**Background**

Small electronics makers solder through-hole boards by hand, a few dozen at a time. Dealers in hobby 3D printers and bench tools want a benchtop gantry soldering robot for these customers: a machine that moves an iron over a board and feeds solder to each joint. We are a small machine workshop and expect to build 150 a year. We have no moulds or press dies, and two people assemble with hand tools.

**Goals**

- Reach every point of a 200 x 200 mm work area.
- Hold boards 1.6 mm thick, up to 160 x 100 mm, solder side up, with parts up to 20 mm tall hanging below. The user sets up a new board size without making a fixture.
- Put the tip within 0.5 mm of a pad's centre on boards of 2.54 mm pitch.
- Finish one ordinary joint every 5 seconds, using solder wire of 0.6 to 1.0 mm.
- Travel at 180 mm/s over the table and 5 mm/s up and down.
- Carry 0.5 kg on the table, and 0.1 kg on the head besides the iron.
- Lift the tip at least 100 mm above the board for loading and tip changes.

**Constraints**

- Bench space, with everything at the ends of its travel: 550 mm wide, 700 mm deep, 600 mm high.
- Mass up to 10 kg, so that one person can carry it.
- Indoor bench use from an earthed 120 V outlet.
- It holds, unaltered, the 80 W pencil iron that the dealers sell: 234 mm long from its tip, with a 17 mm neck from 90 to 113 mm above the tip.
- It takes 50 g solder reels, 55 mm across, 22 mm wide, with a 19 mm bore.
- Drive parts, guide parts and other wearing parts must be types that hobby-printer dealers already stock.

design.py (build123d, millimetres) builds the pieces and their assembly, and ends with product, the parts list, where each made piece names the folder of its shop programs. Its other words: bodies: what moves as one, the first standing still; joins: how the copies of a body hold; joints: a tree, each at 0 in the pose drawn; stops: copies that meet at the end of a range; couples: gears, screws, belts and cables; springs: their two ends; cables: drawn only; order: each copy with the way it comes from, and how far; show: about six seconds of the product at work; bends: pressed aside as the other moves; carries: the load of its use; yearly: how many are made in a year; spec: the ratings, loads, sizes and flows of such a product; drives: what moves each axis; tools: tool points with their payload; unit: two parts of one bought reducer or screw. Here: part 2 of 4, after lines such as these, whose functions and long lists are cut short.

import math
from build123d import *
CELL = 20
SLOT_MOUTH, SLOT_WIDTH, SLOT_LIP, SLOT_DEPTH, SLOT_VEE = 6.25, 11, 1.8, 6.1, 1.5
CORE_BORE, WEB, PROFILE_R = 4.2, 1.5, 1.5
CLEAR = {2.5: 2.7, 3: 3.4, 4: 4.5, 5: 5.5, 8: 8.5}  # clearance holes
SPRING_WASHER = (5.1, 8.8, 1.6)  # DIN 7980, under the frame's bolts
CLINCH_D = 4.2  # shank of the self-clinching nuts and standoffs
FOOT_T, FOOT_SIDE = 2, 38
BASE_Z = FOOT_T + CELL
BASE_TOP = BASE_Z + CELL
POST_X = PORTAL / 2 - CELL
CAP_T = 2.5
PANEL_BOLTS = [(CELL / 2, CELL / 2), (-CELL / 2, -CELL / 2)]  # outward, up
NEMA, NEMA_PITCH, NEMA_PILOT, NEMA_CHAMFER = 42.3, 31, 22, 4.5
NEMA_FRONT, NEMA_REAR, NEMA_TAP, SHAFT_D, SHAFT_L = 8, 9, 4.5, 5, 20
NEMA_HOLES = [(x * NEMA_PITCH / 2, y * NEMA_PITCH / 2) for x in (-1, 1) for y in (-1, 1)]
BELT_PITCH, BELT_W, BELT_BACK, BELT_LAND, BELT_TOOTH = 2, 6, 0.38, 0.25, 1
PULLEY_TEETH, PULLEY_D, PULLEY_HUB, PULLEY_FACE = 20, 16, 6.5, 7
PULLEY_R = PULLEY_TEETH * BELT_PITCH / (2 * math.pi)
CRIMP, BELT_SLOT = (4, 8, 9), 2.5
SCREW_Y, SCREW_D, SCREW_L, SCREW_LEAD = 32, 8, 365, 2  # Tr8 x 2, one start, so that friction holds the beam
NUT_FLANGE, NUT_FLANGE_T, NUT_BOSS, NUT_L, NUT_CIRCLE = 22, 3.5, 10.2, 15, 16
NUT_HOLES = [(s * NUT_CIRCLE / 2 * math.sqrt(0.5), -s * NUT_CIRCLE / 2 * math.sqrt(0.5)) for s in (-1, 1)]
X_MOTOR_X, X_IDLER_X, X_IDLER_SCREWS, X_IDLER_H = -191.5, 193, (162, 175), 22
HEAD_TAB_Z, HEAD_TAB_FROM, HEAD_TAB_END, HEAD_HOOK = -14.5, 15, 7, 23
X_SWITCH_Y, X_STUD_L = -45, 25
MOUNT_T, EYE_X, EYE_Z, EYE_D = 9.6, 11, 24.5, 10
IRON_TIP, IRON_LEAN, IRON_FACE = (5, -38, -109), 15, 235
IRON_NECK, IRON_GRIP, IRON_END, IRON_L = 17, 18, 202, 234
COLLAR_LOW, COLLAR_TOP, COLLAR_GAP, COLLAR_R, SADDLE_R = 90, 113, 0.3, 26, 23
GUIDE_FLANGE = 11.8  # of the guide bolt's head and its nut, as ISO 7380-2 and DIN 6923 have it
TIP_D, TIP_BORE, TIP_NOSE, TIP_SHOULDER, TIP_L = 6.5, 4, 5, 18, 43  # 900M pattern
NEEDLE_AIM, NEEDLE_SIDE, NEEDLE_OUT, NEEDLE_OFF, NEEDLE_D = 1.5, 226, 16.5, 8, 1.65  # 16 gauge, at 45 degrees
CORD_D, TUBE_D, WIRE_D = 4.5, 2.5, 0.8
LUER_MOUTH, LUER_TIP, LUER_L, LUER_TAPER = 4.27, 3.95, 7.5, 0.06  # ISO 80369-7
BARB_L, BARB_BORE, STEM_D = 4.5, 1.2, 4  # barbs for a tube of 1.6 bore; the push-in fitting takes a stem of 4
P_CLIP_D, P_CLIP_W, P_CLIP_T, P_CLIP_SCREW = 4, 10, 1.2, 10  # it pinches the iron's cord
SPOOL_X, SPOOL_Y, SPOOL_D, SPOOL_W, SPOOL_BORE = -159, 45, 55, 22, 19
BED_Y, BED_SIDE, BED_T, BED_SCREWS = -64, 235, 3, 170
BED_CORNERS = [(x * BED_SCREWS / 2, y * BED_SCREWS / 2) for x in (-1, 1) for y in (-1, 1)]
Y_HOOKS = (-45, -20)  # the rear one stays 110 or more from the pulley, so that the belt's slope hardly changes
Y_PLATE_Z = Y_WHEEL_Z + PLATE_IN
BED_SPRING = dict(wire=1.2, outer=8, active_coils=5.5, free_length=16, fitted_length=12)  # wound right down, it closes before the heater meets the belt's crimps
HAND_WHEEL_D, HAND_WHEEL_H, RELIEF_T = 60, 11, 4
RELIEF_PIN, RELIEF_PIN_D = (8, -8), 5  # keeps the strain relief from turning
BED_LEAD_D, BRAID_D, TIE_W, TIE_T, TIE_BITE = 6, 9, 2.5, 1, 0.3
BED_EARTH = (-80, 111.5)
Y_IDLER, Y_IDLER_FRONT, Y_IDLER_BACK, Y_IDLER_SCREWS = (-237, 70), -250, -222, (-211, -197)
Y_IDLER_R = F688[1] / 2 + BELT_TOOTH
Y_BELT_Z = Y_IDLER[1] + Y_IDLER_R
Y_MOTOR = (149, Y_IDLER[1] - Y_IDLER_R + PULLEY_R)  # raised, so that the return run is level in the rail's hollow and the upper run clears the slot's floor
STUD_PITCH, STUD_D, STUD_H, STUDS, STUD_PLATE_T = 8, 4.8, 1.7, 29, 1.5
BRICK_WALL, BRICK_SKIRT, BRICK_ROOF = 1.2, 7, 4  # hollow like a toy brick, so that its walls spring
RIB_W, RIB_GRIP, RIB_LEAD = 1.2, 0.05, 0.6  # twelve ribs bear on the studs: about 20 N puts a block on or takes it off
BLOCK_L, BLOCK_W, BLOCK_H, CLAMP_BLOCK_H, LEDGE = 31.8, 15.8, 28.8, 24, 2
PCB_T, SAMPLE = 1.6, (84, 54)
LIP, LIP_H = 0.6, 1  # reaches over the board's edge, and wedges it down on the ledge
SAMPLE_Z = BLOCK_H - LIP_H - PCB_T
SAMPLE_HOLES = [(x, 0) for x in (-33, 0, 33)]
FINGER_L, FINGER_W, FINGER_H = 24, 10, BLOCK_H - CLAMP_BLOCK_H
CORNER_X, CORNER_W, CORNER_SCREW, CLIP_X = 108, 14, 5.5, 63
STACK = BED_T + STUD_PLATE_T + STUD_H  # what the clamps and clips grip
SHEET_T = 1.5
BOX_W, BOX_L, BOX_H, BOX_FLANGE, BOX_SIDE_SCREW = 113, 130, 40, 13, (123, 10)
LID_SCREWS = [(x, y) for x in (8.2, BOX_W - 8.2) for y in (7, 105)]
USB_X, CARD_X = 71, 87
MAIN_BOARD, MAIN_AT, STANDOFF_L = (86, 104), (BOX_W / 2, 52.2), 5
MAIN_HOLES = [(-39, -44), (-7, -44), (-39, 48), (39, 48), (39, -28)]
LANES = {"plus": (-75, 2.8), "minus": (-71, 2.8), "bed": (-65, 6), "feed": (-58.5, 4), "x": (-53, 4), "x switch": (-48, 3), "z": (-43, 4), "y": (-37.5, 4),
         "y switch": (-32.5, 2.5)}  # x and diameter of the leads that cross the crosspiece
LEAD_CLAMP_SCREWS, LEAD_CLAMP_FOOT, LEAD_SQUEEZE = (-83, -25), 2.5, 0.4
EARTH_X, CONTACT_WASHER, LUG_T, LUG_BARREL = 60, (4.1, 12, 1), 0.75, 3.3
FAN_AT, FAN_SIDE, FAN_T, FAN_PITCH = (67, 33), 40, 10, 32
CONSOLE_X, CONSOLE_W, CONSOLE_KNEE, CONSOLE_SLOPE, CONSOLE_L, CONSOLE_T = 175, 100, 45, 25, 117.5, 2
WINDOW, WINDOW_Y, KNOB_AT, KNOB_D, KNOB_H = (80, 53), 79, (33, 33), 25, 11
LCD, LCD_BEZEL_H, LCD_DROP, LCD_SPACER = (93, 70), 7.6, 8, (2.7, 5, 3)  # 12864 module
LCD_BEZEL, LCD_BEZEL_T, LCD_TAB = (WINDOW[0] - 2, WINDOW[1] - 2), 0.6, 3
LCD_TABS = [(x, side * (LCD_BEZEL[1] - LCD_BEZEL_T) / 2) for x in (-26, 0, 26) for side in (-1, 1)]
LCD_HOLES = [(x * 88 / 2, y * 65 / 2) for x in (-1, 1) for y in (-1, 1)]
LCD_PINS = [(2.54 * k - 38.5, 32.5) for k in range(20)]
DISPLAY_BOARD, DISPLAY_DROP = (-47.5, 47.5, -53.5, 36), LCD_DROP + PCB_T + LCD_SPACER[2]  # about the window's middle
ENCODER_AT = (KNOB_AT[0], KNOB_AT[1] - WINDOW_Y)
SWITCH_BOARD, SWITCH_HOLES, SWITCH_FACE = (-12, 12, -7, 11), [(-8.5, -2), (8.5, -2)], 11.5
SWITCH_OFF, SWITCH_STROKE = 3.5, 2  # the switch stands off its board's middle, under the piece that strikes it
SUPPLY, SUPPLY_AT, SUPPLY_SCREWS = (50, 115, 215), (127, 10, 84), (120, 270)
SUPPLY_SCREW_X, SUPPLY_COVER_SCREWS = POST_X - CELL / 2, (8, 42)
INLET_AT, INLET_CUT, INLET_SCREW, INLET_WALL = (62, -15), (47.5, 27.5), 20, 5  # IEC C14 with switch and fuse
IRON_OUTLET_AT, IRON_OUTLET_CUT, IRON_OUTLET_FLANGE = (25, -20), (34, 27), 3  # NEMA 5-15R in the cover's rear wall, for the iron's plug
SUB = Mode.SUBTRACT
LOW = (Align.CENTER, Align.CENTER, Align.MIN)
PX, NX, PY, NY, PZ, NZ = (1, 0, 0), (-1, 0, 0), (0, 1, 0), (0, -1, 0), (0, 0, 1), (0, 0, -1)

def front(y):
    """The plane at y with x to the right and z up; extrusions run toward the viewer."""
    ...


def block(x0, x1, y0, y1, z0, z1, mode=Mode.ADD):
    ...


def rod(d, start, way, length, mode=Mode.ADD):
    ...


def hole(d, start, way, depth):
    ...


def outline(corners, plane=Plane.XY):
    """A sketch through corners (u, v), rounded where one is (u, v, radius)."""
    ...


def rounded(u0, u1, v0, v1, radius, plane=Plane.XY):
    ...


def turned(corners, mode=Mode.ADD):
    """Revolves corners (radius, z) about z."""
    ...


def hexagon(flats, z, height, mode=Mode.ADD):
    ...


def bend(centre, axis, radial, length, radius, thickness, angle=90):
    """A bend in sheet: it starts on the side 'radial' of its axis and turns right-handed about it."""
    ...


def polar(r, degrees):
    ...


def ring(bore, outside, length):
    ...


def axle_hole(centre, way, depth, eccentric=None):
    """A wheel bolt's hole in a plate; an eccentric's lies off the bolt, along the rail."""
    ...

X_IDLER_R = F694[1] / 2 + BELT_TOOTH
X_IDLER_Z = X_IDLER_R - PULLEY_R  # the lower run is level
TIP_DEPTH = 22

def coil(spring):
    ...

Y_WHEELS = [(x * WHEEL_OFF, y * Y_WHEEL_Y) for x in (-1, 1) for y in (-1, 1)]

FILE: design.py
def make_y_carriage():
    with BuildPart() as part:
        with BuildSketch() as plan:
            Rectangle(100, 104)
            for turn in (45, 135):
                SlotCenterToCenter(BED_SCREWS * math.sqrt(2), 32, turn)
            fillet([v for v in plan.vertices() if max(abs(v.X), abs(v.Y)) < 60], 12)
            with Locations((0, 15)):
                RectangleRounded(24, 40, 6, mode=SUB)
            with Locations(*[(0, y) for y in Y_HOOKS]):
                Rectangle(BELT_W + 0.4, BED_T, mode=SUB)
            with Locations((0, sum(Y_HOOKS) / 2)):  # a crimp comes up through the window, and the belt goes edgeways to its hook
                Rectangle(BED_T, Y_HOOKS[1] - Y_HOOKS[0], mode=SUB)
                RectangleRounded(12, 11, 2, mode=SUB)
        extrude(amount=BED_T)
        for x, y in Y_WHEELS:
            axle_hole((x, y, 0), PZ, BED_T, PY if x > 0 else None)
        for x, y in BED_CORNERS:
            hole(4.2, (x, y, 0), PZ, BED_T)
        hole(RELIEF_PIN_D + 0.3, Vector(BED_CORNERS[1]) + RELIEF_PIN, PZ, BED_T)
    return part.part


BED_SINK = 9


def make_bed():
    with BuildPart() as part:
        extrude(rounded(-BED_SIDE / 2, BED_SIDE / 2, -BED_SIDE / 2, BED_SIDE / 2, 3), BED_T)
        with Locations(*[(x, y, BED_T) for x, y in [*BED_CORNERS, BED_EARTH]]):
            CounterSinkHole(CLEAR[4] / 2, BED_SINK / 2, BED_T, 90)
    return part.part


def make_bed_spring():
    return coil(BED_SPRING)


def make_hand_wheel():
    r, rim = HAND_WHEEL_D / 2, HAND_WHEEL_H - 3
    with BuildPart() as part:
        with BuildSketch():
            Circle(r)
            with PolarLocations(r + 1.4, 22):
                Circle(3, mode=SUB)
        extrude(amount=rim)
        hole(HAND_WHEEL_D - 12, (0, 0, 3), PZ, rim)
        with PolarLocations(16, 6):
            Cylinder(6, 3, align=LOW, mode=SUB)
        rod(14, (0, 0, 0), PZ, HAND_WHEEL_H)
        hole(CLEAR[4], (0, 0, 0), PZ, HAND_WHEEL_H)
        hexagon(6.96, 0, 3.4, SUB)  # holds an M4 nut
    return part.part


RELIEF_AT = (-17, 58, 23)  # the tower's middle and top, from the rear left bed screw
NECK_R, NECK_L = 4.8, 8  # the half pipe that the heater's sleeve is tied to
NECK_AT = (RELIEF_AT[0], RELIEF_AT[1] + 8.5 + NECK_L / 2, RELIEF_AT[2] - 5)


def make_strain_relief():
    x, y, top = RELIEF_AT
    with BuildPart() as part:
        extrude(outline([(13, -13, 4), (13, 12, 4), (x + 12, y - 14, 4), (x + 12, y + 7, 2), (x - 12, y + 7, 2), (x - 12, y - 14, 4), (-9, -13, 4)]), RELIEF_T)
        extrude(rounded(x - 12, x + 12, y - 7, y + 7, 2), top - 5)
        with BuildSketch(Plane.XY.offset(top - 7)):
            with Locations((x, y)):
                RectangleRounded(24, 14, 2)
        with BuildSketch(Plane.XY.offset(top - 5)):
            with Locations((x, y)):
                RectangleRounded(27, 17, 2)
        loft()
        extrude(rounded(x - 13.5, x + 13.5, y - 8.5, y + 8.5, 2, Plane.XY.offset(top - 5)), 5)
        rod(RELIEF_PIN_D, RELIEF_PIN, PZ, RELIEF_T + BED_T - 0.4)
        hole(CLEAR[4], (0, 0, 0), PZ, RELIEF_T)
        block(x - 8, x + 8, y - 9, y + 9, RELIEF_T, top - 5, SUB)  # the sleeve's plugs pass under the roof
        with BuildSketch(front(y + 8.5 + NECK_L)):
            with Locations((x, top - 5)):
                Circle(NECK_R)
                Rectangle(2 * NECK_R, NECK_R, align=(Align.CENTER, Align.MAX), mode=SUB)
        extrude(amount=NECK_L)
        with BuildSketch(front(y + 8.5 + NECK_L)):  # a bead keeps the tie on
            with Locations((x, top - 5)):
                Circle(NECK_R + TIE_T)
                Rectangle(3 * NECK_R, 2 * NECK_R, align=(Align.CENTER, Align.MAX), mode=SUB)
        extrude(amount=2)
        hole(BED_LEAD_D, (x, y - 9, top - 5), PY, 18 + NECK_L)
    return part.part


# ======================================================================== work holding
def make_studded_plate():
    half = STUDS * STUD_PITCH / 2
    with BuildPart() as part:
        extrude(rounded(-half, half, -half, half, 3), STUD_PLATE_T)
        with BuildSketch(Plane.XY.offset(STUD_PLATE_T)):
            with GridLocations(STUD_PITCH, STUD_PITCH, STUDS, STUDS):
                Circle(STUD_D / 2)
        extrude(amount=STUD_H, clean=False)
    return part.part


def brick(height):
    """Four studs by two; the board lies toward +y."""
    with BuildPart() as part:
        Box(BLOCK_L, BLOCK_W, height, align=LOW)
        x, y = BLOCK_L / 2 - BRICK_WALL, BLOCK_W / 2 - BRICK_WALL
        block(-x, x, -y, y, 0, BRICK_SKIRT, SUB)
        extrude(outline([(-y, BRICK_SKIRT), (y, BRICK_SKIRT), (y - BRICK_ROOF, BRICK_SKIRT + BRICK_ROOF), (BRICK_ROOF - y, BRICK_SKIRT + BRICK_ROOF)], Plane.YZ), x, both=True, mode=SUB)
        for turn, wall, across, along in ((0, y, 2, 4), (90, x, 4, 2), (180, y, 2, 4), (270, x, 4, 2)):
            crest = (across - 1) * STUD_PITCH / 2 + STUD_D / 2 - RIB_GRIP
            for k in range(along):
                plane = Plane.YZ.offset((k - (along - 1) / 2) * STUD_PITCH).rotated((0, 0, turn))
                plane.origin = Vector((k - (along - 1) / 2) * STUD_PITCH, 0).rotate(Axis.Z, turn)
                extrude(outline([(wall, 0), (wall, STUD_H + 1 + RIB_LEAD), (crest, STUD_H + 1), (crest, RIB_LEAD)], plane), RIB_W / 2, both=True)
    return part.part


def jaw(edge, seat, top):
    """The section (y, z) of a jaw, upward from its ledge; the board's edge lies at y = edge, and its upper corner on the lip's slope."""
    gap = LIP / 2
    return [(edge - gap, seat), (edge - gap, seat + PCB_T - gap), (edge + LIP, seat + PCB_T + LIP), (edge + LIP, top)]


def make_fixed_block():
    face = BLOCK_W / 2
    with BuildPart() as part:
        add(brick(BLOCK_H))
        extrude(outline([*jaw(face - LIP, SAMPLE_Z, BLOCK_H)[:3], (face, SAMPLE_Z)], Plane.YZ), BLOCK_L / 2, both=True, mode=SUB)
        extrude(outline([(face, SAMPLE_Z), (face + LEDGE, SAMPLE_Z), (face + LEDGE, SAMPLE_Z - 1), (face, SAMPLE_Z - 1 - LEDGE)], Plane.YZ), BLOCK_L / 2 - 3, both=True)
    return part.part


CLAMP_BOLT_SEAT, CLAMP_BOLT_GRIP = 17, (5.4, 2)  # the last of the pocket grips the bolt's head: across flats, depth


def make_clamp_block():
    with BuildPart() as part:
        add(brick(CLAMP_BLOCK_H))
        hole(CLEAR[3], (0, 0, 0), PZ, CLAMP_BLOCK_H)
        hexagon(5.7, 0, CLAMP_BOLT_SEAT - CLAMP_BOLT_GRIP[1], SUB)
        hexagon(CLAMP_BOLT_GRIP[0], 0, CLAMP_BOLT_SEAT, SUB)
    return part.part


def make_clamp_finger():
    """The board's edge lies at y = 0."""
    seat = SAMPLE_Z - CLAMP_BLOCK_H
    with BuildPart() as part:
        extrude(outline([(-FINGER_L, 0), (LEDGE, 0), (LEDGE, seat), *jaw(0, seat, FINGER_H), (-FINGER_L, FINGER_H)], Plane.YZ), FINGER_W / 2, both=True)
        with BuildSketch():
            with Locations((0, -FINGER_L / 2)):
                SlotOverall(FINGER_L - 6, CLEAR[3], 90)
        extrude(amount=FINGER_H, mode=SUB)
    return part.part


def make_corner_clamp():
    """About the bed's front lower edge; its screw draws the slit shut, and the jaws squeeze bed and studded plate together."""
    nose, reach, low, top, bite = -15, 9, -10, STACK + 3.2, 0.04
    with BuildPart() as part:
        extrude(outline([(nose, low, 1), (reach, low, 1), (reach, bite), (0, bite), (0, STACK - 1), (nose + 3, STACK - 1), (nose + 3, STACK), (reach, STACK), (reach, top, 1), (nose, top, 3)], Plane.YZ), CORNER_W / 2, both=True)
        extrude(outline([(-1.55, STACK), (-0.2, STACK - 1.4), (0.2, STACK - 1.4), (1.55, STACK)], front(reach)), reach - 1)  # a rib between two rows of studs
        hole(CLEAR[3], (0, -CORNER_SCREW, top), NZ, top - low)
        hole(4, (0, -CORNER_SCREW, low), PZ, -low)  # the insert lies against this hole's floor
    return part.part


# ======================================================================== controller, console and supply
def make_controller_box():
    """About the lower inner corner of the left base's front end."""
    t, knee, shelf = SHEET_T, 2 * SHEET_T, BOX_H - SHEET_T
    with BuildPart() as part:
        extrude(outline([(knee, knee + 1.5), (knee + 2, knee + 1.5), (knee + 2, t), (BOX_W - knee - 2, t), (BOX_W - knee - 2, knee + 1.5), (BOX_W - knee, knee + 1.5), (BOX_W - knee, BOX_L - 1), (knee, BOX_L - 1)]), t)
        bend((BOX_W - knee - 2, t, knee), NX, NZ, BOX_W - 2 * knee - 4, t, t)
        extrude(outline([(-2 * CELL, 0.8, 1), (knee, 0.8), (knee, knee + 1), (knee + 2, knee + 1), (knee + 2, knee), (BOX_W - knee - 2, knee), (BOX_W - knee - 2, knee + 1), (BOX_W, knee + 1), (BOX_W, BOX_H - 0.3, 1), (-2 * CELL, BOX_H - 0.3, 1)], front(0)), t)
        for side, x, nose, end in ((1, 0, 2.5, BOX_L - 1), (-1, BOX_W, 0.5, BOX_L - 14)):
            inner, start, stop = x + side * knee, knee + 1.5, BOX_L - 18
            bend((inner, start if side > 0 else end, knee), (0, side, 0), NZ, end - start, t, t)
            extrude(outline([(start, knee), (end, knee), (end, 20), (stop, 24), (stop, shelf - knee), (nose, shelf - knee), (nose, knee + 2), (start, knee + 2)], Plane.YZ.offset(x)), side * t)
            bend((inner, nose if side > 0 else stop, shelf - knee), (0, side, 0), (-side, 0, 0), stop - nose, t, t)
            block(inner, x + side * BOX_FLANGE, nose, stop, shelf - t, shelf)
        for x, z in PANEL_BOLTS:
            hole(CLEAR[5], (-CELL - x, 0, CELL + z), NY, t)
        hole(CLEAR[4], (0, *BOX_SIDE_SCREW), PX, t)
        deck = STANDOFF_L + PCB_T
        extrude(rounded(USB_X - 4.5, USB_X + 4.5, deck - 0.3, deck + 4.6, 1, front(0)), t, mode=SUB)
        extrude(rounded(CARD_X - 6.5, CARD_X + 6.5, deck - 0.3, deck + 2.2, 0.5, front(0)), t, mode=SUB)
        for x, y in MAIN_HOLES:
            hole(CLINCH_D, (MAIN_AT[0] + x, MAIN_AT[1] + y, 0), PZ, t)
        for x, y in LID_SCREWS:
            hole(CLINCH_D, (x, y, shelf), NZ, t)
        with BuildSketch():  # air outlets
            with Locations((BOX_W / 2, 70)):
                with GridLocations(8, 0, 8, 1):
                    SlotOverall(40, 3, 90)
        extrude(amount=t, mode=SUB)
    return part.part


FAN_HOLES = [(x * FAN_PITCH / 2, y * FAN_PITCH / 2) for x in (-1, 1) for y in (-1, 1)]


def make_controller_lid():
    with BuildPart() as part:
        with BuildSketch():
            add(outline([(0.3, 0.2, 1), (BOX_W, 0.2, 1), (BOX_W, BOX_L - 0.5, 1), (102, BOX_L - 0.5, 1), (102, BOX_L - 18, 3), (48, BOX_L - 18, 3), (48, BOX_L - 0.5, 1), (12, BOX_L - 0.5, 1), (12, BOX_L - 12, 2), (0.3, BOX_L - 12, 1)]))
            with Locations(*LID_SCREWS, *[(FAN_AT[0] + x, FAN_AT[1] + y) for x, y in FAN_HOLES]):
                Circle(CLEAR[3] / 2, mode=SUB)
            for r in (7.5, 12.5, 17.3):  # fan grille
                gap = math.degrees(2.5 / r)
                for turn in range(45, 360, 90):
                    SlotArc(Edge.make_three_point_arc(*[Vector(FAN_AT) + Vector(polar(r, turn + a)) for a in (gap, 45, 90 - gap)]), 3, mode=SUB)
        extrude(amount=SHEET_T)
    return part.part


def make_lead_clamp():
    """About the crosspiece's rear top slot. It takes the pull of the moving leads off their plugs."""
    left, right = LEAD_CLAMP_SCREWS
    with BuildPart() as part:
        extrude(rounded(left - 6, right + 6, -7, 7, 3), LEAD_CLAMP_FOOT)
        extrude(rounded(left + 4.5, right - 4.5, -7, 7, 1), 9)
        for x, d in LANES.values():
            hole(d, (x, -7, d / 2 - LEAD_SQUEEZE), PY, 14)
            block(x - d / 2, x + d / 2, -7, 7, 0, d / 2 - LEAD_SQUEEZE, SUB)
        for x in LEAD_CLAMP_SCREWS:
            hole(CLEAR[4], (x, 0, 0), PZ, LEAD_CLAMP_FOOT)
    return part.part


CONSOLE_FACE = Pos(0, -CONSOLE_T, CONSOLE_KNEE) * Rot(X=CONSOLE_SLOPE)


def make_console():
    """About the base's front face, at table level."""
    t, half, angle = CONSOLE_T, CONSOLE_W / 2, 90 - CONSOLE_SLOPE
    set_back = 2 * t * math.tan(math.radians(angle / 2))
    knee = CONSOLE_KNEE - set_back
    with BuildPart() as part:
        extrude(outline([(-half, FOOT_T, 2), (half, FOOT_T, 3), (half, knee), (-half, knee)], front(0)), t)
        bend((half, t, knee), NX, NY, CONSOLE_W, t, t, angle)
        extrude(outline([(-half, set_back), (half, set_back), (half, CONSOLE_L, 3), (-half, CONSOLE_L, 3)], Plane(CONSOLE_FACE)), -t)
        with Locations(CONSOLE_FACE):
            block(-WINDOW[0] / 2, WINDOW[0] / 2, WINDOW_Y - WINDOW[1] / 2, WINDOW_Y + WINDOW[1] / 2, -t, 0, SUB)
            hole(9, (*KNOB_AT, 0), NZ, t)
            for x, y in LCD_HOLES:
                hole(CLINCH_D, (x, WINDOW_Y + y, 0), NZ, t)
        for x, z in PANEL_BOLTS:
            hole(CLEAR[5], (POST_X - CONSOLE_X + x, 0, BASE_Z + z), NY, t)
    return part.part


KNOB_BORE, KNOB_SET_SCREW, KNOB_MARK, KNOB_GAP = (6.05, 9.3), 4, (1, 5, 0.3), 2.2


def make_knob():
    r = KNOB_D / 2
    with BuildPart() as part:
        turned([(KNOB_BORE[0] / 2, 0), (r - 0.4, 0), (r, 0.4), (r, KNOB_H - 0.8), (r - 0.8, KNOB_H), (0, KNOB_H), (0, KNOB_BORE[1]), (KNOB_BORE[0] / 2, KNOB_BORE[1])])
        hole(3, (0, 0, KNOB_SET_SCREW), PY, r)
        width, length, depth = KNOB_MARK
        with BuildSketch(Plane.XY.offset(KNOB_H)):  # index mark
            with Locations((0, r)):
                SlotOverall(2 * length, width, 90)
        extrude(amount=-depth, mode=SUB)
    return part.part


def bare_board(x0, x1, y0, y1, holes, d):
    with BuildPart() as part:
        extrude(rounded(x0, x1, y0, y1, 1), PCB_T)
        for x, y in holes:
            hole(d, (x, y, 0), PZ, PCB_T)
    return part.part


def make_main_board():
    return bare_board(-MAIN_BOARD[0] / 2, MAIN_BOARD[0] / 2, -MAIN_BOARD[1] / 2, MAIN_BOARD[1] / 2, MAIN_HOLES, 3.2)


def make_display_board():
    with BuildPart() as part:
        add(bare_board(*DISPLAY_BOARD, LCD_HOLES, 2.7))
        with BuildSketch():
            with Locations(*LCD_PINS):
                Circle(0.5)
            with Locations(*[(ENCODER_AT[0] + 0.25, ENCODER_AT[1] + y) for y in (-5.6, 5.6)]):  # for the lugs of the EC11 encoder
                SlotOverall(2.8, 1.5)
        extrude(amount=PCB_T, mode=SUB)
    return part.part


def make_switch_board():
    return bare_board(*SWITCH_BOARD, SWITCH_HOLES, 2.7)


SUPPLY_OUTLET = (18, -27)  # where the 24 V and earth leads leave the cover


def make_supply_cover():
    """About the supply's lower inner front corner."""
    w, l, low, top, gap, wall = SUPPLY[0], SUPPLY[1], BASE_TOP + 1 - SUPPLY_AT[2], 34, 0.2, 2
    y, z = INLET_AT
    with BuildPart() as part:
        extrude(outline([(gap, low), (l + gap + wall, low), (l + gap + wall, top), (gap, top, 8)], Plane.YZ.offset(-gap - wall)), w + 2 * gap + wall + INLET_WALL)
        block(-gap, w + gap, gap + wall, l + gap, low + wall, top, SUB)
        block(-gap, w + gap, 0, l, 0, top, SUB)
        extrude(rounded(2, w - 2, top - 8, top + 8, 3, front(l + gap + wall)), wall)
        for x in SUPPLY_COVER_SCREWS:
            hole(CLEAR[4], (x, l, SUPPLY_SCREWS[0] - SUPPLY_AT[2]), PY, 4)
        block(w, w + 10, y - INLET_CUT[0] / 2, y + INLET_CUT[0] / 2, z - INLET_CUT[1] / 2, z + INLET_CUT[1] / 2, SUB)
        for side in (-1, 1):
            hole(4, (w + gap, y, z + side * INLET_SCREW), PX, INLET_WALL)
        hole(8, (0, *SUPPLY_OUTLET), NX, 4)
        u, v = IRON_OUTLET_AT
        block(u - IRON_OUTLET_CUT[0] / 2, u + IRON_OUTLET_CUT[0] / 2, l, l + 10, v - IRON_OUTLET_CUT[1] / 2, v + IRON_OUTLET_CUT[1] / 2, SUB)
    return part.part


# ======================================================================== bought parts
KEY = {2.5: 1.5, 3: 2, 4: 2.5, 5: 3, 8: 5}
FLATS = {3: 5.5, 4: 7, 5: 8, 8: 13}


def shank(d, length):
    return [(0, -length), (0.38 * d, -length), (d / 2, 0.12 * d - length)]


def make_button_screw(d, length):
    r, h = (7 if d == 8 else 0.95 * d), 0.55 * d
    with BuildPart() as part:
        turned(shank(d, length) + [(d / 2, 0), (r, 0), (r, 0.15 * h), (0.85 * r, 0.7 * h, 0.25 * d), (0.4 * r, h), (0, h)])
        hexagon(KEY[d], 0.4 * h, h, SUB)
    return part.part


def make_cap_screw(d, length):
    r = {3: 2.75, 4: 3.5, 5: 4.25}[d]
    with BuildPart() as part:
        turned(shank(d, length) + [(d / 2, 0), (r, 0), (r, 0.9 * d), (r - 0.1 * d, d), (0, d)])
        hexagon(0.8 * d, 0.45 * d, d, SUB)
    return part.part


def make_countersunk_screw(d, length):
    with BuildPart() as part:
        turned(shank(d, length) + [(d / 2, -0.62 * d), (1.12 * d, 0), (0, 0)])
        hexagon(KEY[d], -0.45 * d, d, SUB)
    return part.part


def make_set_screw(d, length):
    with BuildPart() as part:
        turned(shank(d, length) + [(d / 2, 0), (0, 0)])
        hexagon(d / 2, -d / 2, d, SUB)
    return part.part


def make_hexagon_bolt(d, length):
    with BuildPart() as part:
        turned(shank(d, length) + [(d / 2, 0), (0, 0)])
        hexagon(FLATS[d], 0, 0.67 * d)
    return part.part


def make_tapping_screw(d, length):
    with BuildPart() as part:
        turned([(0, -length), (d / 2, d - length), (d / 2, 0), (0.95 * d, 0), (0.95 * d, 0.7 * d, 0.4 * d), (0, 0.7 * d)])
    return part.part


def make_nut(d, height, collar=0):
    r, chamfered = FLATS[d] / 2, 0.1 * d
    with BuildPart() as part:
        hexagon(FLATS[d], 0, height)
        turned([(0, 0), (r, 0), (1.16 * r, chamfered), (1.16 * r, height - chamfered), (r, height), (0, height)], Mode.INTERSECT)
        if collar:
            turned([(0, height), (0.94 * r, height), (0.8 * r, height + collar), (0, height + collar)])
        hole(d, (0, 0, 0), PZ, 2 * d)
    return part.part


def make_guide_bolt():
    with BuildPart() as part:
        add(make_button_screw(5, 100))
        turned([(0, 0), (GUIDE_FLANGE / 2, 0), (GUIDE_FLANGE / 2, 0.6), (4.2, 1.1), (0, 1.1)])
    return part.part


def make_flange_nut():
    with BuildPart() as part:
        add(make_nut(5, 5))
        turned([(2.5, 0), (GUIDE_FLANGE / 2, 0), (GUIDE_FLANGE / 2, 1), (4, 1.8), (2.5, 1.8)])
    return part.part


def make_wing_nut(d):
    half = [(0.7 * d, 0.45 * d), (2.5 * d, 1.7 * d, 0.5 * d), (2.1 * d, 2.6 * d, 0.4 * d), (1.2 * d, 2.3 * d, 0.5 * d), (0.7 * d, 1.3 * d)]
    with BuildPart() as part:
        turned([(0, 0), (d, 0), (0.8 * d, 1.3 * d), (0, 1.3 * d)])
        extrude(outline(half + [(-c[0], *c[1:]) for c in half[::-1]], Plane.XZ), 0.2 * d, both=True)
        hole(d, (0, 0, 0), PZ, 2 * d)
    return part.part


def make_insert(d, length):
    with BuildPart() as part:
        turned([(d / 2, 0), (d / 2 + 0.5, 0), (d / 2 + 0.5, -length), (d / 2, -length)])
    return part.part


def make_hammer_nut():
    with BuildPart() as part:
        extrude(outline([(-5, 0), (-5, -2.1), (-4, -3.1), (4, -3.1), (5, -2.1), (5, 0)], Plane.YZ), 2.9, both=True)
        turned([(0, 0), (5, 0), (5, -2.1), (4, -3.1), (0, -3.1)], Mode.INTERSECT)
        extrude(outline([(-2.9, -2.9, 2.6), (2.9, -2.9), (2.9, 2.9, 2.6), (-2.9, 2.9)]), 1.3)
        hole(4, (0, 0, -4), PZ, 6)
    return part.part


def make_slot_nut():
    with BuildPart() as part:
        extrude(outline([(-4.75, 0), (-4.75, -2.1), (-3.85, -3), (3.85, -3), (4.75, -2.1), (4.75, 0), (3, 0), (3, 1.5), (-3, 1.5), (-3, 0)], Plane.YZ), 5, both=True)
        hole(5, (0, 0, -4), PZ, 6)
    return part.part


STANDOFF_TAP = 4.5


def make_blind_standoff():
    with BuildPart() as part:
        rod(CLINCH_D, (0, 0, 0), PZ, LCD_DROP)
        hole(2.5, (0, 0, LCD_DROP), NZ, STANDOFF_TAP)
    return part.part


def make_clinch_nut():
    with BuildPart() as part:
        turned([(1.5, -0.9), (CLINCH_D / 2, -0.9), (CLINCH_D / 2, 0), (3.15, 0), (3.15, 1.5), (1.5, 1.5)])
    return part.part


def make_idler_stud():
    with BuildPart() as part:
        turned([(0, 0), (2, 0), (2, X_STUD_L - 0.48), (1.55, X_STUD_L), (0, X_STUD_L)])
    return part.part


def make_earth_lug():
    with BuildPart() as part:
        rod(8, (0, 0, 0), PZ, LUG_T)
        block(0, 6.8, -1.4, 1.4, 0, LUG_T)
        rod(LUG_BARREL, (6.2, 0, LUG_BARREL / 2), PX, 4.8)
        hole(LUG_BARREL - 2 * LUG_T + 0.1, (6.2, 0, LUG_BARREL / 2), PX, 4.8)
        hole(4.3, (0, 0, 0), PZ, LUG_T)
    return part.part


def make_end_cap():
    r = CORE_BORE / 2
    barbs = [corner for z in (1, 2.5, 4) for corner in ((r - 0.3, z), (r + 0.05, z), (r + 0.05, z + 0.5))]
    with BuildPart() as part:
        extrude(rounded(-CELL / 2, CELL / 2, -CELL / 2, CELL / 2, PROFILE_R), -CAP_T)
        turned([(0, 0), (r - 0.3, 0), *barbs, (r - 0.5, 5.5), (0, 5.5)])
        with PolarLocations(CELL / 2 - 3.3, 4):
            Box(2.4, 6, 4, align=LOW)
    return part.part


def race(size):
    return size[0] + 0.32 * (size[1] - size[0])


def make_inner_ring(size):
    return ring(size[0], race(size), size[2])


def make_outer_ring(size, flange=0):
    """With its shields and balls; a flange lies at z = 0."""
    r, inner, land, w = size[1] / 2, race(size) / 2 + 0.3, size[1] / 2 - 0.1 * (size[1] - size[0]), size[2]
    rim = [(flange / 2, 0), (flange / 2, 1), (r, 1)] if flange else [(r - 0.3, 0), (r, 0.3)]
    with BuildPart() as part:
        turned([(inner, 0.3), (land, 0.3), (land, 0), *rim, (r, w - 0.3), (r - 0.3, w), (land, w), (land, w - 0.3), (inner, w - 0.3)])
    return part.part


def motor_section(z):
    r, c = NEMA / 2, NEMA / 2 - NEMA_CHAMFER
    return outline([(r, -c), (r, c), (c, r), (-c, r), (-r, c), (-r, -c), (-c, -r), (c, -r)], Plane.XY.offset(z))


def make_motor_caps(length):
    """The face lies at z = 0; the keyed six-way socket is at -y."""
    with BuildPart() as part:
        extrude(motor_section(0), -NEMA_FRONT)
        extrude(motor_section(-length), NEMA_REAR)
        rod(NEMA_PILOT, (0, 0, 0), PZ, 2)
        hole(SHAFT_D + 0.2, (0, 0, 2), NZ, NEMA_FRONT + 1)
        for x, y in NEMA_HOLES:
            hole(3, (x, y, 0), NZ, NEMA_TAP)
            hole(5.6, (x, y, -length), PZ, 1.2)
        block(-8, 8, -NEMA / 2 - 5, -NEMA / 2, 1 - length, NEMA_REAR - 1 - length)
        block(-7, 7, -NEMA / 2 - 5, -NEMA / 2, 2.5 - length, 6.5 - length, SUB)
    return part.part


def make_motor_stator(length):
    with BuildPart() as part:
        extrude(motor_section(-NEMA_FRONT), NEMA_FRONT + NEMA_REAR - length)
    return part.part


def make_motor_shaft():
    with BuildPart() as part:
        turned([(0, 1.2 - NEMA_FRONT), (SHAFT_D / 2, 1.2 - NEMA_FRONT), (SHAFT_D / 2, SHAFT_L - 0.3), (SHAFT_D / 2 - 0.3, SHAFT_L), (0, SHAFT_L)])
        block(-3, 3, SHAFT_D / 2 - 0.5, 3, 3.5, SHAFT_L, SUB)
    return part.part


def make_motor_plug():
    with BuildPart() as part:
        block(-7.02, 7.02, -7, 0, -2, 2)
        block(-7.5, 7.5, -7.5, -5, -2.4, 2.4)
    return part.part

def make_pulley():
    tips = PULLEY_R - BELT_LAND
    with BuildPart() as part:
        with BuildSketch(Plane.XY.offset(PULLEY_HUB)):
            Circle(tips)
            with PolarLocations(tips - 0.15, PULLEY_TEETH):
                Circle(0.6, mode=SUB)
        extrude(amount=PULLEY_FACE)
        turned([(0, 0), (PULLEY_D / 2 - 0.4, 0), (PULLEY_D / 2, 0.4), (PULLEY_D / 2, PULLEY_HUB - 0.4), (PULLEY_D / 2 - 0.4, PULLEY_HUB), (0, PULLEY_HUB)])
        rod(PULLEY_D, (0, 0, PULLEY_HUB + PULLEY_FACE), PZ, 1)
        hole(SHAFT_D, (0, 0, 0), PZ, SHAFT_L)
        for way in (PX, PY):
            hole(3, (0, 0, PULLEY_HUB / 2), way, PULLEY_D)
    return part.part


def belt(wheels, plane):
    """A GT2 loop, anticlockwise round wheels (centre, pitch radius, how far its teeth keep it off)."""
    back, inside, normals = [], [], []
    for (a, ra, _), (b, rb, _) in zip(wheels, wheels[1:] + wheels[:1]):
        span = Vector(b) - Vector(a)
        normals.append(span.normalized().rotate(Axis.Z, -math.degrees(math.acos((ra - rb) / span.length))))
    for k, (centre, r, under) in enumerate(wheels):
        c, before, out = Vector(centre), normals[k - 1], normals[k]
        mid = before.rotate(Axis.Z, (math.degrees(math.atan2(before.cross(out).Z, before.dot(out))) % 360) / 2)
        to, r_to, under_to = wheels[(k + 1) % len(wheels)]
        a, b = c + out * r, Vector(to) + out * r_to
        along, count = (b - a).normalized(), int(((b - a).length - 8) / BELT_PITCH)
        teeth = [a + along * (5 + n * BELT_PITCH + u) - out * h for n in range(count) for u, h in ((-0.65, BELT_LAND), (-0.3, BELT_TOOTH), (0.3, BELT_TOOTH), (0.65, BELT_LAND))]
        back += [Edge.make_three_point_arc(*[c + v * (r + BELT_BACK) for v in (before, mid, out)]), Edge.make_line(a + out * BELT_BACK, b + out * BELT_BACK)]
        points = [a - out * under, *teeth, b - out * under_to]
        inside += [Edge.make_three_point_arc(*[c + v * (r - under) for v in (before, mid, out)]), *Wire.make_polygon(points, close=False).edges()]
    with BuildPart() as part:
        extrude(plane.offset(-BELT_W / 2) * Face(Wire(back), [Wire(inside)]), BELT_W, dir=plane.z_dir)
    return part.part


def make_x_belt():
    return belt([((X_MOTOR_X, 0), PULLEY_R, BELT_LAND), ((X_IDLER_X, X_IDLER_Z), X_IDLER_R, BELT_TOOTH)], Plane.XZ)


def make_y_belt():
    hook = ((BED_Y + Y_HOOKS[1] + 7, Y_BELT_Z - 5), 5, BELT_LAND)  # the rear run leaves the carriage here, and sinks into the rail's slot
    return belt([(Y_IDLER, Y_IDLER_R, BELT_TOOTH), (Y_MOTOR, PULLEY_R, BELT_LAND), hook], Plane.YZ)


BELT_T = BELT_BACK + BELT_TOOTH
X_END_L = -HEAD_TAB_Z - PULLEY_R - BELT_BACK + CRIMP[2]
Y_END_L = Y_PLATE_Z + BED_T - Y_BELT_Z - BELT_BACK + CRIMP[2]


def make_belt_end(length, plate):
    """Where the belt leaves its run, lies on the carriage and turns through its slot."""
    rise, t = length - CRIMP[2] - plate, BELT_T
    foot = 4 + 0.7 * (rise - t)
    with BuildPart() as part:
        extrude(outline([(-t / 2, rise - t, t), (3.5, rise - t), (foot, 0), (foot + 2, 0), (4.2, rise), (t / 2, rise), (t / 2, length), (-t / 2, length)], Plane.XZ), BELT_W / 2, both=True)
    return part.part


def make_belt_crimp():
    with BuildPart() as part:
        extrude(rounded(-CRIMP[0] / 2, CRIMP[0] / 2, -CRIMP[1] / 2, CRIMP[1] / 2, 1), CRIMP[2])
        block(-BELT_T / 2, BELT_T / 2, -BELT_W / 2, BELT_W / 2, 0, CRIMP[2], SUB)
    return part.part


def make_lead_screw():
    r = SCREW_D / 2
    with BuildPart() as part:
        turned([(0, 0), (r - 1, 0), (r, 1), (r, SCREW_L - 1), (r - 1, SCREW_L), (0, SCREW_L)])
    return part.part


def make_lead_nut():
    with BuildPart() as part:
        rod(NUT_FLANGE, (0, 0, 0), NZ, NUT_FLANGE_T)
        rod(NUT_BOSS, (0, 0, -NUT_FLANGE_T - 1.5), PZ, NUT_L)
        hole(SCREW_D + 0.1, (0, 0, -NUT_L), PZ, 2 * NUT_L)
        for x, y in NUT_HOLES:
            hole(3, (x, y, 0), NZ, NUT_FLANGE_T)
            hole(3.5, (-x, y, 0), NZ, NUT_FLANGE_T)
    return part.part


def make_switch_body():
    """It lies on its board, whose y and z it shares."""
    with BuildPart() as part:
        block(-6.4, 6.4, SWITCH_FACE - 6.5, SWITCH_FACE, PCB_T, PCB_T + 5.8)
        block(-5.9, 6.4, SWITCH_FACE - 1.6, SWITCH_FACE, PCB_T + 1.2, PCB_T + 4.6, SUB)  # the lever sinks into this groove
        block(-5.6, -5.35, SWITCH_FACE - 4, SWITCH_FACE, PCB_T + 1.3, PCB_T + 4.5, SUB)
        block(-5.6, -4.6, SWITCH_FACE - 4, SWITCH_FACE - 3.75, PCB_T + 1.3, PCB_T + 4.5, SUB)  # the lever's hooked root
        for x in (-3.25, 3.25):
            hole(2, (x, SWITCH_FACE - 5, PCB_T + 5.8), NZ, 2)
    return part.part


def make_switch_lever():
    strip = ((-5.6, -4), (-4.6, -4), (-4.6, -3.75), (-5.35, -3.75), (-5.35, -0.75), (6.3, SWITCH_STROKE - 0.25), (6.3, SWITCH_STROKE), (-5.6, -0.5))
    with BuildPart() as part:
        extrude(outline([(x, SWITCH_FACE + y) for x, y in strip], Plane.XY.offset(PCB_T + 1.3)), 3.2)
    return part.part


def make_tube_fitting():
    with BuildPart() as part:
        turned([(0, -5), (3, -5), (3, 0), (4.5, 0), (4.5, 11), (0, 11)])
        hexagon(10, 0, 6)
        hole(2.5, (0, 0, -5), PZ, 6)
        hole(STEM_D + 0.1, (0, 0, 1), PZ, 10)
    return part.part


def make_fitting_collet():
    grip = STEM_D / 2 - 0.02
    with BuildPart() as part:
        turned([(grip, 11), (2.8, 11), (2.8, 12.5), (4.2, 12.5), (4.2, 14), (grip, 14)])
    return part.part


def barb(z):
    """The outside (radius, z) of a barb that starts at z, and the mouth of its bore; the tube is pushed over it."""
    return [(0.85, z), (0.85, z + 2), (1.1, z + 2), (0.75, z + BARB_L), (BARB_BORE / 2, z + BARB_L)]


STEM_END = 19


def make_tube_stem():
    with BuildPart() as part:
        turned([(1.4, 1), (STEM_D / 2 - 0.3, 1), (STEM_D / 2, 1.5), (STEM_D / 2, STEM_END), *barb(STEM_END), (BARB_BORE / 2, 6)])
    return part.part


IRON_BUTTONS, IRON_SCREEN, IRON_PANEL = (130, 161, 171.5), (136, 155), IRON_GRIP / 2 - 1.2
IRON_FRONT = Plane((0, 0, 0), x_dir=(*polar(1, IRON_FACE + 90), 0), z_dir=(*polar(1, IRON_FACE), 0)).offset(IRON_PANEL)


def make_iron_handle():
    neck, grip = IRON_NECK / 2, IRON_GRIP / 2
    with BuildPart() as part:
        turned([(0, 67), (7.5, 67), (9, 69), (9.3, 77), (10.5, 82, 5), (10.5, 87, 1.5), (neck, COLLAR_LOW), (neck, COLLAR_TOP), (10.5, COLLAR_TOP + 0.3), (10.5, COLLAR_TOP + 1.5), (grip, COLLAR_TOP + 6, 6),
                (grip, IRON_END - 20), (grip - 0.4, IRON_END, 1), (0, IRON_END)])
        with Locations((0, 0, 68)):
            with PolarLocations(9.4, 14):
                Cylinder(0.9, 9, align=LOW, mode=SUB)
        extrude(rounded(-4.6, 4.6, 123, 182, 4, IRON_FRONT), 3, mode=SUB)
        hole(12, (0, 0, COLLAR_TOP + 6), PZ, IRON_END)
    return part.part


def make_iron_board():
    with BuildPart() as part:
        extrude(outline([(-5.95, COLLAR_TOP + 6), (5.95, COLLAR_TOP + 6), (5.95, 190), (-5.95, 190)], IRON_FRONT.offset(-IRON_PANEL)), 0.5, both=True)
    return part.part


def make_iron_screen():
    with BuildPart() as part:
        extrude(rounded(-3.3, 3.3, *IRON_SCREEN, 0.5, IRON_FRONT), 0.3)
    return part.part


def make_iron_button():
    with BuildPart() as part:
        turned([(0, 0), (2.9, 0), (2.9, 2, 1.2), (0, 2)])
    return part.part


def make_iron_boot():
    ribs = [(6 - 0.17 * k - dip, IRON_END + 3 + 2.2 * k + rise) for k in range(13) for dip, rise in ((0, 0), (0, 1.2), (1, 1.2), (1, 2.2))]
    with BuildPart() as part:
        turned([(CORD_D / 2, IRON_END), (7.3, IRON_END), (7, IRON_END + 3), *ribs, (ribs[-1][0], IRON_L), (CORD_D / 2, IRON_L)])
    return part.part


def make_iron_heater():
    """The threaded stem and the ceramic element that reaches into the tip."""
    with BuildPart() as part:
        turned([(0, TIP_L - TIP_DEPTH + 1), (1.95, TIP_L - TIP_DEPTH + 1), (1.95, TIP_L), (3.2, TIP_L), (3.2, 59), (5, 59), (5, 67), (0, 67)])
    return part.part


def make_tip_sleeve():
    with BuildPart() as part:
        turned([(TIP_NOSE / 2 + 0.1, TIP_SHOULDER - 1), (4.3, TIP_SHOULDER - 1, 0.8), (4.3, 54), (6.5, 54), (6.5, 62), (6, 62.5), (6, 66.5), (5, 66.5), (5, 58), (TIP_D / 2 + 0.1, 58), (TIP_D / 2 + 0.1, TIP_SHOULDER), (TIP_NOSE / 2 + 0.1, TIP_SHOULDER)])
        with Locations((0, 0, 54)):
            with PolarLocations(6.65, 20):
                Cylinder(0.45, 8, align=LOW, mode=SUB)
        extrude(rounded(-0.8, 0.8, 43, 49, 0.7, Plane.XZ.rotated((0, 0, 25))), 5, both=True, mode=SUB)
    return part.part


NEEDLE_ENDS = (6, 44, 62)  # from the aim point: mouth, hub, hub's end


def make_needle():
    with BuildPart() as part:
        turned([(0.6, NEEDLE_ENDS[0]), (NEEDLE_D / 2, NEEDLE_ENDS[0]), (NEEDLE_D / 2, NEEDLE_ENDS[1]), (0.6, NEEDLE_ENDS[1])])
    return part.part


def make_needle_hub():
    _, a, b = NEEDLE_ENDS
    socket = [(LUER_MOUTH / 2, b), ((LUER_MOUTH - LUER_TAPER * LUER_L) / 2, b - LUER_L)]
    with BuildPart() as part:
        turned([(0.6, a), (1.5, a), (1.9, a + 6), (2.9, a + 7), (3.1, b - 1.2), (3.9, b - 1.2), (3.9, b), *socket, (0.6, a + 6)])
        with Locations((0, 0, a + 1)):
            with PolarLocations(1.9, 4):
                Box(1.6, 0.7, 6, align=LOW)
    return part.part


LUER_SEAT = NEEDLE_ENDS[2] - (LUER_MOUTH - LUER_TIP) / LUER_TAPER - 0.5  # the cone is pushed home until it wedges
LUER_END = LUER_SEAT + LUER_L + 4


def make_luer_adapter():
    root = LUER_SEAT + LUER_L
    with BuildPart() as part:
        turned([(BARB_BORE / 2, LUER_SEAT), (LUER_TIP / 2, LUER_SEAT), ((LUER_TIP + LUER_TAPER * LUER_L) / 2, root), (2.5, root), (2.5, LUER_END), *barb(LUER_END)])
    return part.part


def make_p_clip():
    """The cord runs along y above x = 0; the screw stands at +x."""
    r, t, end = P_CLIP_D / 2, P_CLIP_T, P_CLIP_SCREW + P_CLIP_W / 2
    with BuildPart() as part:
        with BuildSketch(Plane.XZ):
            with Locations((0, r + t)):
                Circle(r + t)
            Rectangle(end, 2 * t, align=(Align.MIN, Align.MIN))  # the two legs, drawn shut by the screw
            with Locations((0, r + t)):
                Circle(r, mode=SUB)
        extrude(amount=P_CLIP_W / 2, both=True)
        fillet(part.edges().filter_by(Axis.Z).group_by(Axis.X)[-1], 4)
        hole(4.4, (P_CLIP_SCREW, 0, 0), PZ, 2 * t)
    return part.part


def make_cable_tie():
    """Round the strain relief's neck and the sleeve under it, which runs along y."""
    bite = BED_LEAD_D / 2 - TIE_BITE
    with BuildPart() as part:
        for grown, mode in ((TIE_T, Mode.ADD), (0, SUB)):
            r, under = NECK_R + grown, bite + grown
            with BuildSketch(Plane.XZ):
                Circle(r)
                Rectangle(3 * r, r, align=(Align.CENTER, Align.MAX), mode=SUB)
                add(outline([(-r, 0), (0, -under / math.sqrt(1 - (under / r) ** 2), under), (r, 0)]))
            extrude(amount=TIE_W / 2, both=True, mode=mode)
        block(NECK_R, NECK_R + 3.6, -2, 2, -2.5, 2.5)  # head
    return part.part


def make_eye():
    with BuildPart() as part:
        turned([(0, 0), (EYE_D / 2, 0), (EYE_D / 2, 2, 1.6), (0, 2)])
    return part.part


def make_pupil():
    with BuildPart() as part:
        rod(5.6, (0, -0.5, 2), PZ, 0.3)
    return part.part


def make_spool():
    bore, hub, r = SPOOL_BORE / 2, 17, SPOOL_D / 2
    with BuildPart() as part:
        half = [(bore, 0), (bore + 1.2, 0), (bore + 1.2, SPOOL_W / 2 - 1), (hub - 1.2, SPOOL_W / 2 - 1), (hub - 1.2, 0), (r, 0, 1.5), (r, 2.5), (hub, 2.5)]
        turned(half + [(c[0], SPOOL_W - c[1], *c[2:]) for c in half[::-1]])
        with PolarLocations((bore + hub) / 2, 4, 45):
            Box(hub - bore - 1, 1.2, SPOOL_W, align=LOW)
    return part.part


def make_solder_coil():
    with BuildPart() as part:
        turned([(17, 2.5), (21, 2.5), (21, SPOOL_W - 2.5), (17, SPOOL_W - 2.5)])
    return part.part


SAMPLE_COLUMNS = [2.54 * (k - 14.5) for k in range(30)]
SAMPLE_ROWS = [2.54 * k for k in (1.5, 2.5, 3.5, 4.5, 5.5, 8, 9)]
SAMPLE_PINS = [(x, side * y) for k, x in enumerate(SAMPLE_COLUMNS) for y in SAMPLE_ROWS for side in (-1, 1) if y < 20 or k % 6 != 5]


def make_sample_board():
    edge = rounded(-SAMPLE[0] / 2, SAMPLE[0] / 2, -SAMPLE[1] / 2, SAMPLE[1] / 2, 1).wire()
    holes = [Pos(p) * Wire.make_circle(0.5) for p in SAMPLE_PINS] + [Pos(p) * Wire.make_circle(1.6) for p in SAMPLE_HOLES]
    with BuildPart() as part:
        extrude(Face(edge, holes), PCB_T, dir=PZ, clean=False)
    return part.part


def make_sample_pads():
    pad = Face(Wire.make_circle(0.95), [Wire.make_circle(0.5)])
    with BuildPart() as part:
        extrude([Pos(*p, PCB_T) * pad for p in SAMPLE_PINS], 0.1, dir=PZ, clean=False)
    return part.part


def make_binder_clip():
    """About the bed's rear lower edge."""
    with BuildPart() as part:
        extrude(outline([(-9, 0.15), (-7, 0.15), (0.3, -1), (0.3, STACK + 1), (-7, STACK - 0.15), (-9, STACK - 0.15), (-9, STACK + 0.3), (0.6, STACK + 1.35, 0.5), (0.6, -1.35, 0.5), (-9, -0.3)], Plane.YZ), 9.5, both=True)
        for z in (-1.1, STACK + 1.1):
            for x in (-9.5, -2.5, 5.5):
                rod(2, (x, -8.6, z), PX, 5 if x == -2.5 else 4)
    return part.part


def make_clip_handle():
    with BuildPart() as part:
        with BuildLine() as way:
            FilletPolyline((-4.95, 0), (-2.5, 10), (-6.5, 18), (6.5, 18), (2.5, 10), (4.95, 0), radius=2)
        with BuildSketch(Plane(way.line @ 0, z_dir=way.line % 0)):
            Circle(0.55)
        sweep()
    return part.part


def make_bed_heater():
    with BuildPart() as part:
        with BuildSketch():
            Rectangle(210, 210)
            with Locations(*BED_CORNERS):
                Circle(7, mode=SUB)
        extrude(amount=-0.4)
    return part.part


def make_fan_frame():
    with BuildPart() as part:
        extrude(rounded(-FAN_SIDE / 2, FAN_SIDE / 2, -FAN_SIDE / 2, FAN_SIDE / 2, 3.5), FAN_T)
        hole(FAN_SIDE - 2, (0, 0, 0), PZ, FAN_T)
        rod(20, (0, 0, 0), PZ, 1.5)
        Box(FAN_SIDE, 2.5, 1.5, align=LOW)
        Box(2.5, FAN_SIDE, 1.5, align=LOW)
        rod(3, (0, 0, 0), PZ, 7)
        for x, y in FAN_HOLES:
            hole(CLEAR[3], (x, y, 0), PZ, FAN_T)
    return part.part


def make_fan_rotor():
    with BuildPart() as part:
        rod(20, (0, 0, 1.6), PZ, 7.6)
        with Locations(*[Rot(Z=k * 360 / 7) * Pos(13.5, 0, 5.5) * Rot(X=35) for k in range(7)]):
            Box(9, 9, 0.8)
        hole(3.1, (0, 0, 1), PZ, 6.1)
    return part.part


def make_display_carrier():
    """The LCD module's own board, with its controllers on the back; its front face lies at z = 0."""
    with BuildPart() as part:
        with BuildSketch():
            Rectangle(*LCD)
            with Locations(*LCD_HOLES):
                Circle(1.5, mode=SUB)
            with Locations(*LCD_TABS):
                SlotOverall(LCD_TAB + 1, 1, mode=SUB)
        extrude(amount=-PCB_T)
        for x in (-24, 0, 24):
            rod(13, (x, 0, -PCB_T), NZ, 1.5)
    return part.part


def make_display_header():
    (first, y), (last, _) = LCD_PINS[0], LCD_PINS[-1]
    foot = -PCB_T - LCD_SPACER[2]
    with BuildPart() as part:
        block(first - 1.27, last + 1.27, y - 1.27, y + 1.27, foot, foot + 2.5)
        for x, _ in LCD_PINS:
            block(x - 0.32, x + 0.32, y - 0.32, y + 0.32, foot - 3, -PCB_T)
    return part.part


def make_display_bezel():
    """A sheet frame that holds the glass down; its tabs pass through the carrier and are twisted behind it."""
    with BuildPart() as part:
        Box(*LCD_BEZEL, LCD_BEZEL_H, align=LOW)
        add(make_display_glass(), mode=SUB)
        block(-36, 36, -20, 20, 0, LCD_BEZEL_H, SUB)
        for y in (-23, 23):
            block(-34, 34, y - 0.6, y + 0.6, LCD_BEZEL_H - LCD_BEZEL_T / 2, LCD_BEZEL_H, SUB)
        with Locations(*[(x, y, -PCB_T) for x, y in LCD_TABS]):
            Box(LCD_TAB, LCD_BEZEL_T, PCB_T, align=LOW)
            Box(LCD_TAB, LCD_TAB, LCD_BEZEL_T, align=(Align.CENTER, Align.CENTER, Align.MAX))
    return part.part


def make_display_glass():
    with BuildPart() as part:
        Box(*[side - 2 * LCD_BEZEL_T for side in LCD_BEZEL], LCD_BEZEL_H - LCD_BEZEL_T, align=LOW)
    return part.part


def make_encoder_body():
    with BuildPart() as part:
        Box(12, 13.2, 6.5, align=LOW)
        rod(7, (0, 0, 6.5), PZ, 5)
        hole(6.1, (0, 0, 2), PZ, 10)
    return part.part


def make_encoder_shaft():
    with BuildPart() as part:
        rod(6, (0, 0, 2.05), PZ, 19.45)
        block(-3, 3, 1.5, 3, 13, 22, SUB)
    return part.part


def make_power_supply():
    """About its lower inner front corner; the terminals face down."""
    w, l, h = SUPPLY
    with BuildPart() as part:
        block(0, w, 0, l, 0, h)
        block(1.5, w - 1.5, 1.5, l - 1.5, 0, 17, SUB)
        block(1.5, 16, 8, 95, 3, 17)
        for k in range(9):
            rod(6.5, (16, 13.5 + 9.5 * k, 10), PX, 2.5)
        for y in (11, l - 11):  # vents in the inner face
            with Locations((0, y, 112)):
                with Locations(*[(0, 0, 6 * k) for k in range(-12, 13)]):
                    Box(3, 16, 2.4, mode=SUB)
        with BuildSketch(Plane.YZ.offset(w)):  # fan grille
            with Locations((l / 2, h - 45)):
                for r in (30, 23, 16):
                    Circle(r)
                    Circle(r - 4, mode=SUB)
                Rectangle(64, 3, mode=SUB)
                Rectangle(3, 64, mode=SUB)
        extrude(amount=-1.5, mode=SUB)
        for z in SUPPLY_SCREWS:
            for y in (l / 2 - 25, l / 2 + 25):
                hole(4, (0, y, z - SUPPLY_AT[2]), PX, 4)
            for x in SUPPLY_COVER_SCREWS:
                hole(4, (x, 0, z - SUPPLY_AT[2]), PY, 7)
                hole(4, (x, l, z - SUPPLY_AT[2]), NY, 7)
        for y in (8, l - 8):  # holes and slots of the case
            hole(2.5, (0, y, h - 7), PX, 1.5)
        hole(2, (SUPPLY_COVER_SCREWS[1], 0, 48), PY, 1.5)
        for x, y in ((43, 105), (29, 88), (29, 61)):
            extrude(rounded(x - 4, x + 4, y - 1.5, y + 1.5, 1.4, Plane.XY.offset(h)), -1.5, mode=SUB)
    return part.part


def make_mains_inlet():
    """The cord plugs in from +z; the switch lies at +y."""
    with BuildPart() as part:
        extrude(outline([(-15.5, -25.7, 2), (15.5, -25.7, 2), (15.5, -10), (26, 0, 4), (15.5, 10), (15.5, 25.7, 2), (-15.5, 25.7, 2), (-15.5, 10), (-26, 0, 4), (-15.5, -10)]), 3)
        extrude(rounded(0.2 - INLET_CUT[1] / 2, INLET_CUT[1] / 2 - 0.2, 0.2 - INLET_CUT[0] / 2, INLET_CUT[0] / 2 - 0.2, 2), -22)
        extrude(outline([(-12.3, -21.8), (12.3, -21.8), (12.3, -10.2), (7.3, -5.2), (-7.3, -5.2), (-12.3, -10.2)], Plane.XY.offset(3)), -16.5, mode=SUB)
        with Locations((-7, -15.5, -14), (7, -15.5, -14), (0, -11.5, -14)):
            Box(2, 4, 15.5, align=LOW)
        with Locations((-7, -15.5, -22), (7, -15.5, -22), (0, -11.5, -22), *[(x, y, -22) for x in (-4, 4) for y in (11, 18)]):
            Box(0.8, 4.8, 16)
        block(-9.6, 9.6, 8, 21, -1, 3, SUB)
        block(-11, 11, -3, 4, 2.4, 3, SUB)  # fuse drawer
        with Locations((-INLET_SCREW, 0, 3), (INLET_SCREW, 0, 3)):
            CounterSinkHole(CLEAR[3] / 2, 3.4, 3, 90)
    return part.part


def make_mains_rocker():
    with BuildPart() as part:
        extrude(outline([(-9.3, -1), (9.3, -1), (9.3, 4), (0, 4.4), (-9.3, 7)], front(20.7)), 12.4)
    return part.part


def make_lead_connector():
    with BuildPart() as part:
        block(-4.5, 4.5, -9, 9, 0, 5.5)
        block(-1.5, 1.5, -5, 4, 5.5, 6.5)
    return part.part


def make_iron_outlet():
    """The iron's plug comes from +z, with its earth pin toward -y; two catches hold behind the cover's wall."""
    w, h, face = IRON_OUTLET_CUT[0] / 2 - 0.2, IRON_OUTLET_CUT[1] / 2 - 0.2, IRON_OUTLET_FLANGE
    with BuildPart() as part:
        extrude(rounded(-w - 3, w + 3, -h - 3, h + 3, 2), face)
        block(-w, w, -h, h, -22, 0)
        for side in (-1, 1):
            extrude(outline([(side * (w - 1), -2), (side * (w + 0.8), -2), (side * w, -6), (side * (w - 1), -6)], Plane.XZ), 4, both=True)
            block(side * 6.35 - 0.74, side * 6.35 + 0.74, -0.1, 6.4, face - 17, face, SUB)  # grips the plug's blade
        hole(5, (0, -5.5, face), NZ, 19.5)
    return part.part


def make_mains_plug():
    with BuildPart() as part:
        extrude(outline([(0, -4), (14, -6), (22, -12, 4), (38, -12, 2), (38, 12, 2), (22, 12, 4), (14, 6), (0, 4)]), 18)
        for y in (-6.35, 6.35):
            block(38, 54, y - 0.75, y + 0.75, 9, 15.3)
        rod(4.8, (38, 0, 3.5), PX, 19)
    return part.part


# ======================================================================== where each copy sits, and how it gets there
places, bodies, joins, joints, couples, order = {}, {"frame": []}, [], [], [], []
screws = {}  # piece name: standard, diameter, length
SCREW_NAMES = {"ISO7380": "Button screw", "ISO4762": "Cap screw", "ISO10642": "Countersunk screw", "ISO4026": "Set screw", "ISO4017": "Hexagon bolt", "TAPPING": "Tapping screw"}


def copy(piece, place, body):
    places.setdefault(piece, []).append(place)
    name = f"{piece}-{len(places[piece])}"
    bodies.setdefault(body, []).append(name)
    return name


def put(steps, copies, way=None, travel=30):
    steps.append({"put": list(copies), **({"from": [round(v, 4) for v in Vector(way)], "travel": travel} if way else {})})


def fit(steps, piece, place, body, way=None, travel=30):
    name = copy(piece, place, body)
    put(steps, [name], way, travel)
    return name


def fit_group(steps, name, inner, way, travel):
    steps.append({"group": name, "steps": inner})
    put(steps, ["@" + name], way, travel)


def heading(place, local=PZ):
    return (place * Pos(local)).position - place.position


def screw(steps, standard, d, length, seats, body, name=None):
    """Screws of one size; each seat is the face under a head, and its z the way the screw comes from."""
    name = name or f"{SCREW_NAMES[standard]} M{d}x{length}".replace("screw M2.2", "screw 2.2")
    screws[name] = (standard, d, length)
    names = [copy(name, seat, body) for seat in seats]
    put(steps, names, heading(seats[0]), length + 2)
    return names


def stack(steps, piece, seats, body, travel=12):
    """Washers, spacers and nuts: they come along the z of their seats."""
    names = [copy(piece, seat, body) for seat in seats]
    put(steps, names, heading(seats[0]), travel)
    return names


def hinge(name, on, place, **more):
    joints.append({"name": name, "type": "hinge", "on": on, "moves": name, "at": [round(v, 3) for v in place.position], "axis": [round(v, 4) for v in heading(place)], **more})


def frame_bolts(length, seats):
    """M5 cap screws on spring washers."""
    stack(order, "Spring washer M5", seats, "frame")
    screw(order, "ISO4762", 5, length, [seat * Pos(Z=SPRING_WASHER[2]) for seat in seats], "frame")


def clinch(steps, piece, seats, host, body, way, travel=8):
    names = [copy(piece, seat, body) for seat in seats]
    put(steps, names, heading(seats[0], way), travel)
    joins.extend([name, host, "press"] for name in names)


def slot_screws(steps, seats, thickness, body, washer=True, standard="ISO7380", forked=False):
    """M4 screws through a bracket into hammer nuts; each seat lies on the profile's face with x along the slot."""
    if washer:
        stack(steps, "Washer M4", [s * Pos(Z=thickness) for s in seats], body)
    names = screw(steps, standard, 4, 8, [s * Pos(Z=thickness + 0.8 * washer) for s in seats], body)
    put(steps, [copy("Hammer nut", s * Pos(Z=-SLOT_LIP), body) for s in seats], heading(seats[0], NZ), 5)
    if forked:
        steps[-1] = {"put": steps[-1]["put"], "path": [list(heading(seats[0], NZ) * 5), [0, 0, 50]]}
    return names


def drop_nut(seat, body):
    """A hammer nut goes in through its slot's mouth, and turns a quarter."""
    fit(order, "Hammer nut", seat * Pos(Z=-SLOT_LIP), body, heading(seat), 7)
    order[-1]["turn"] = {"at": list(seat.position), "axis": list(heading(seat)), "angle": 90}
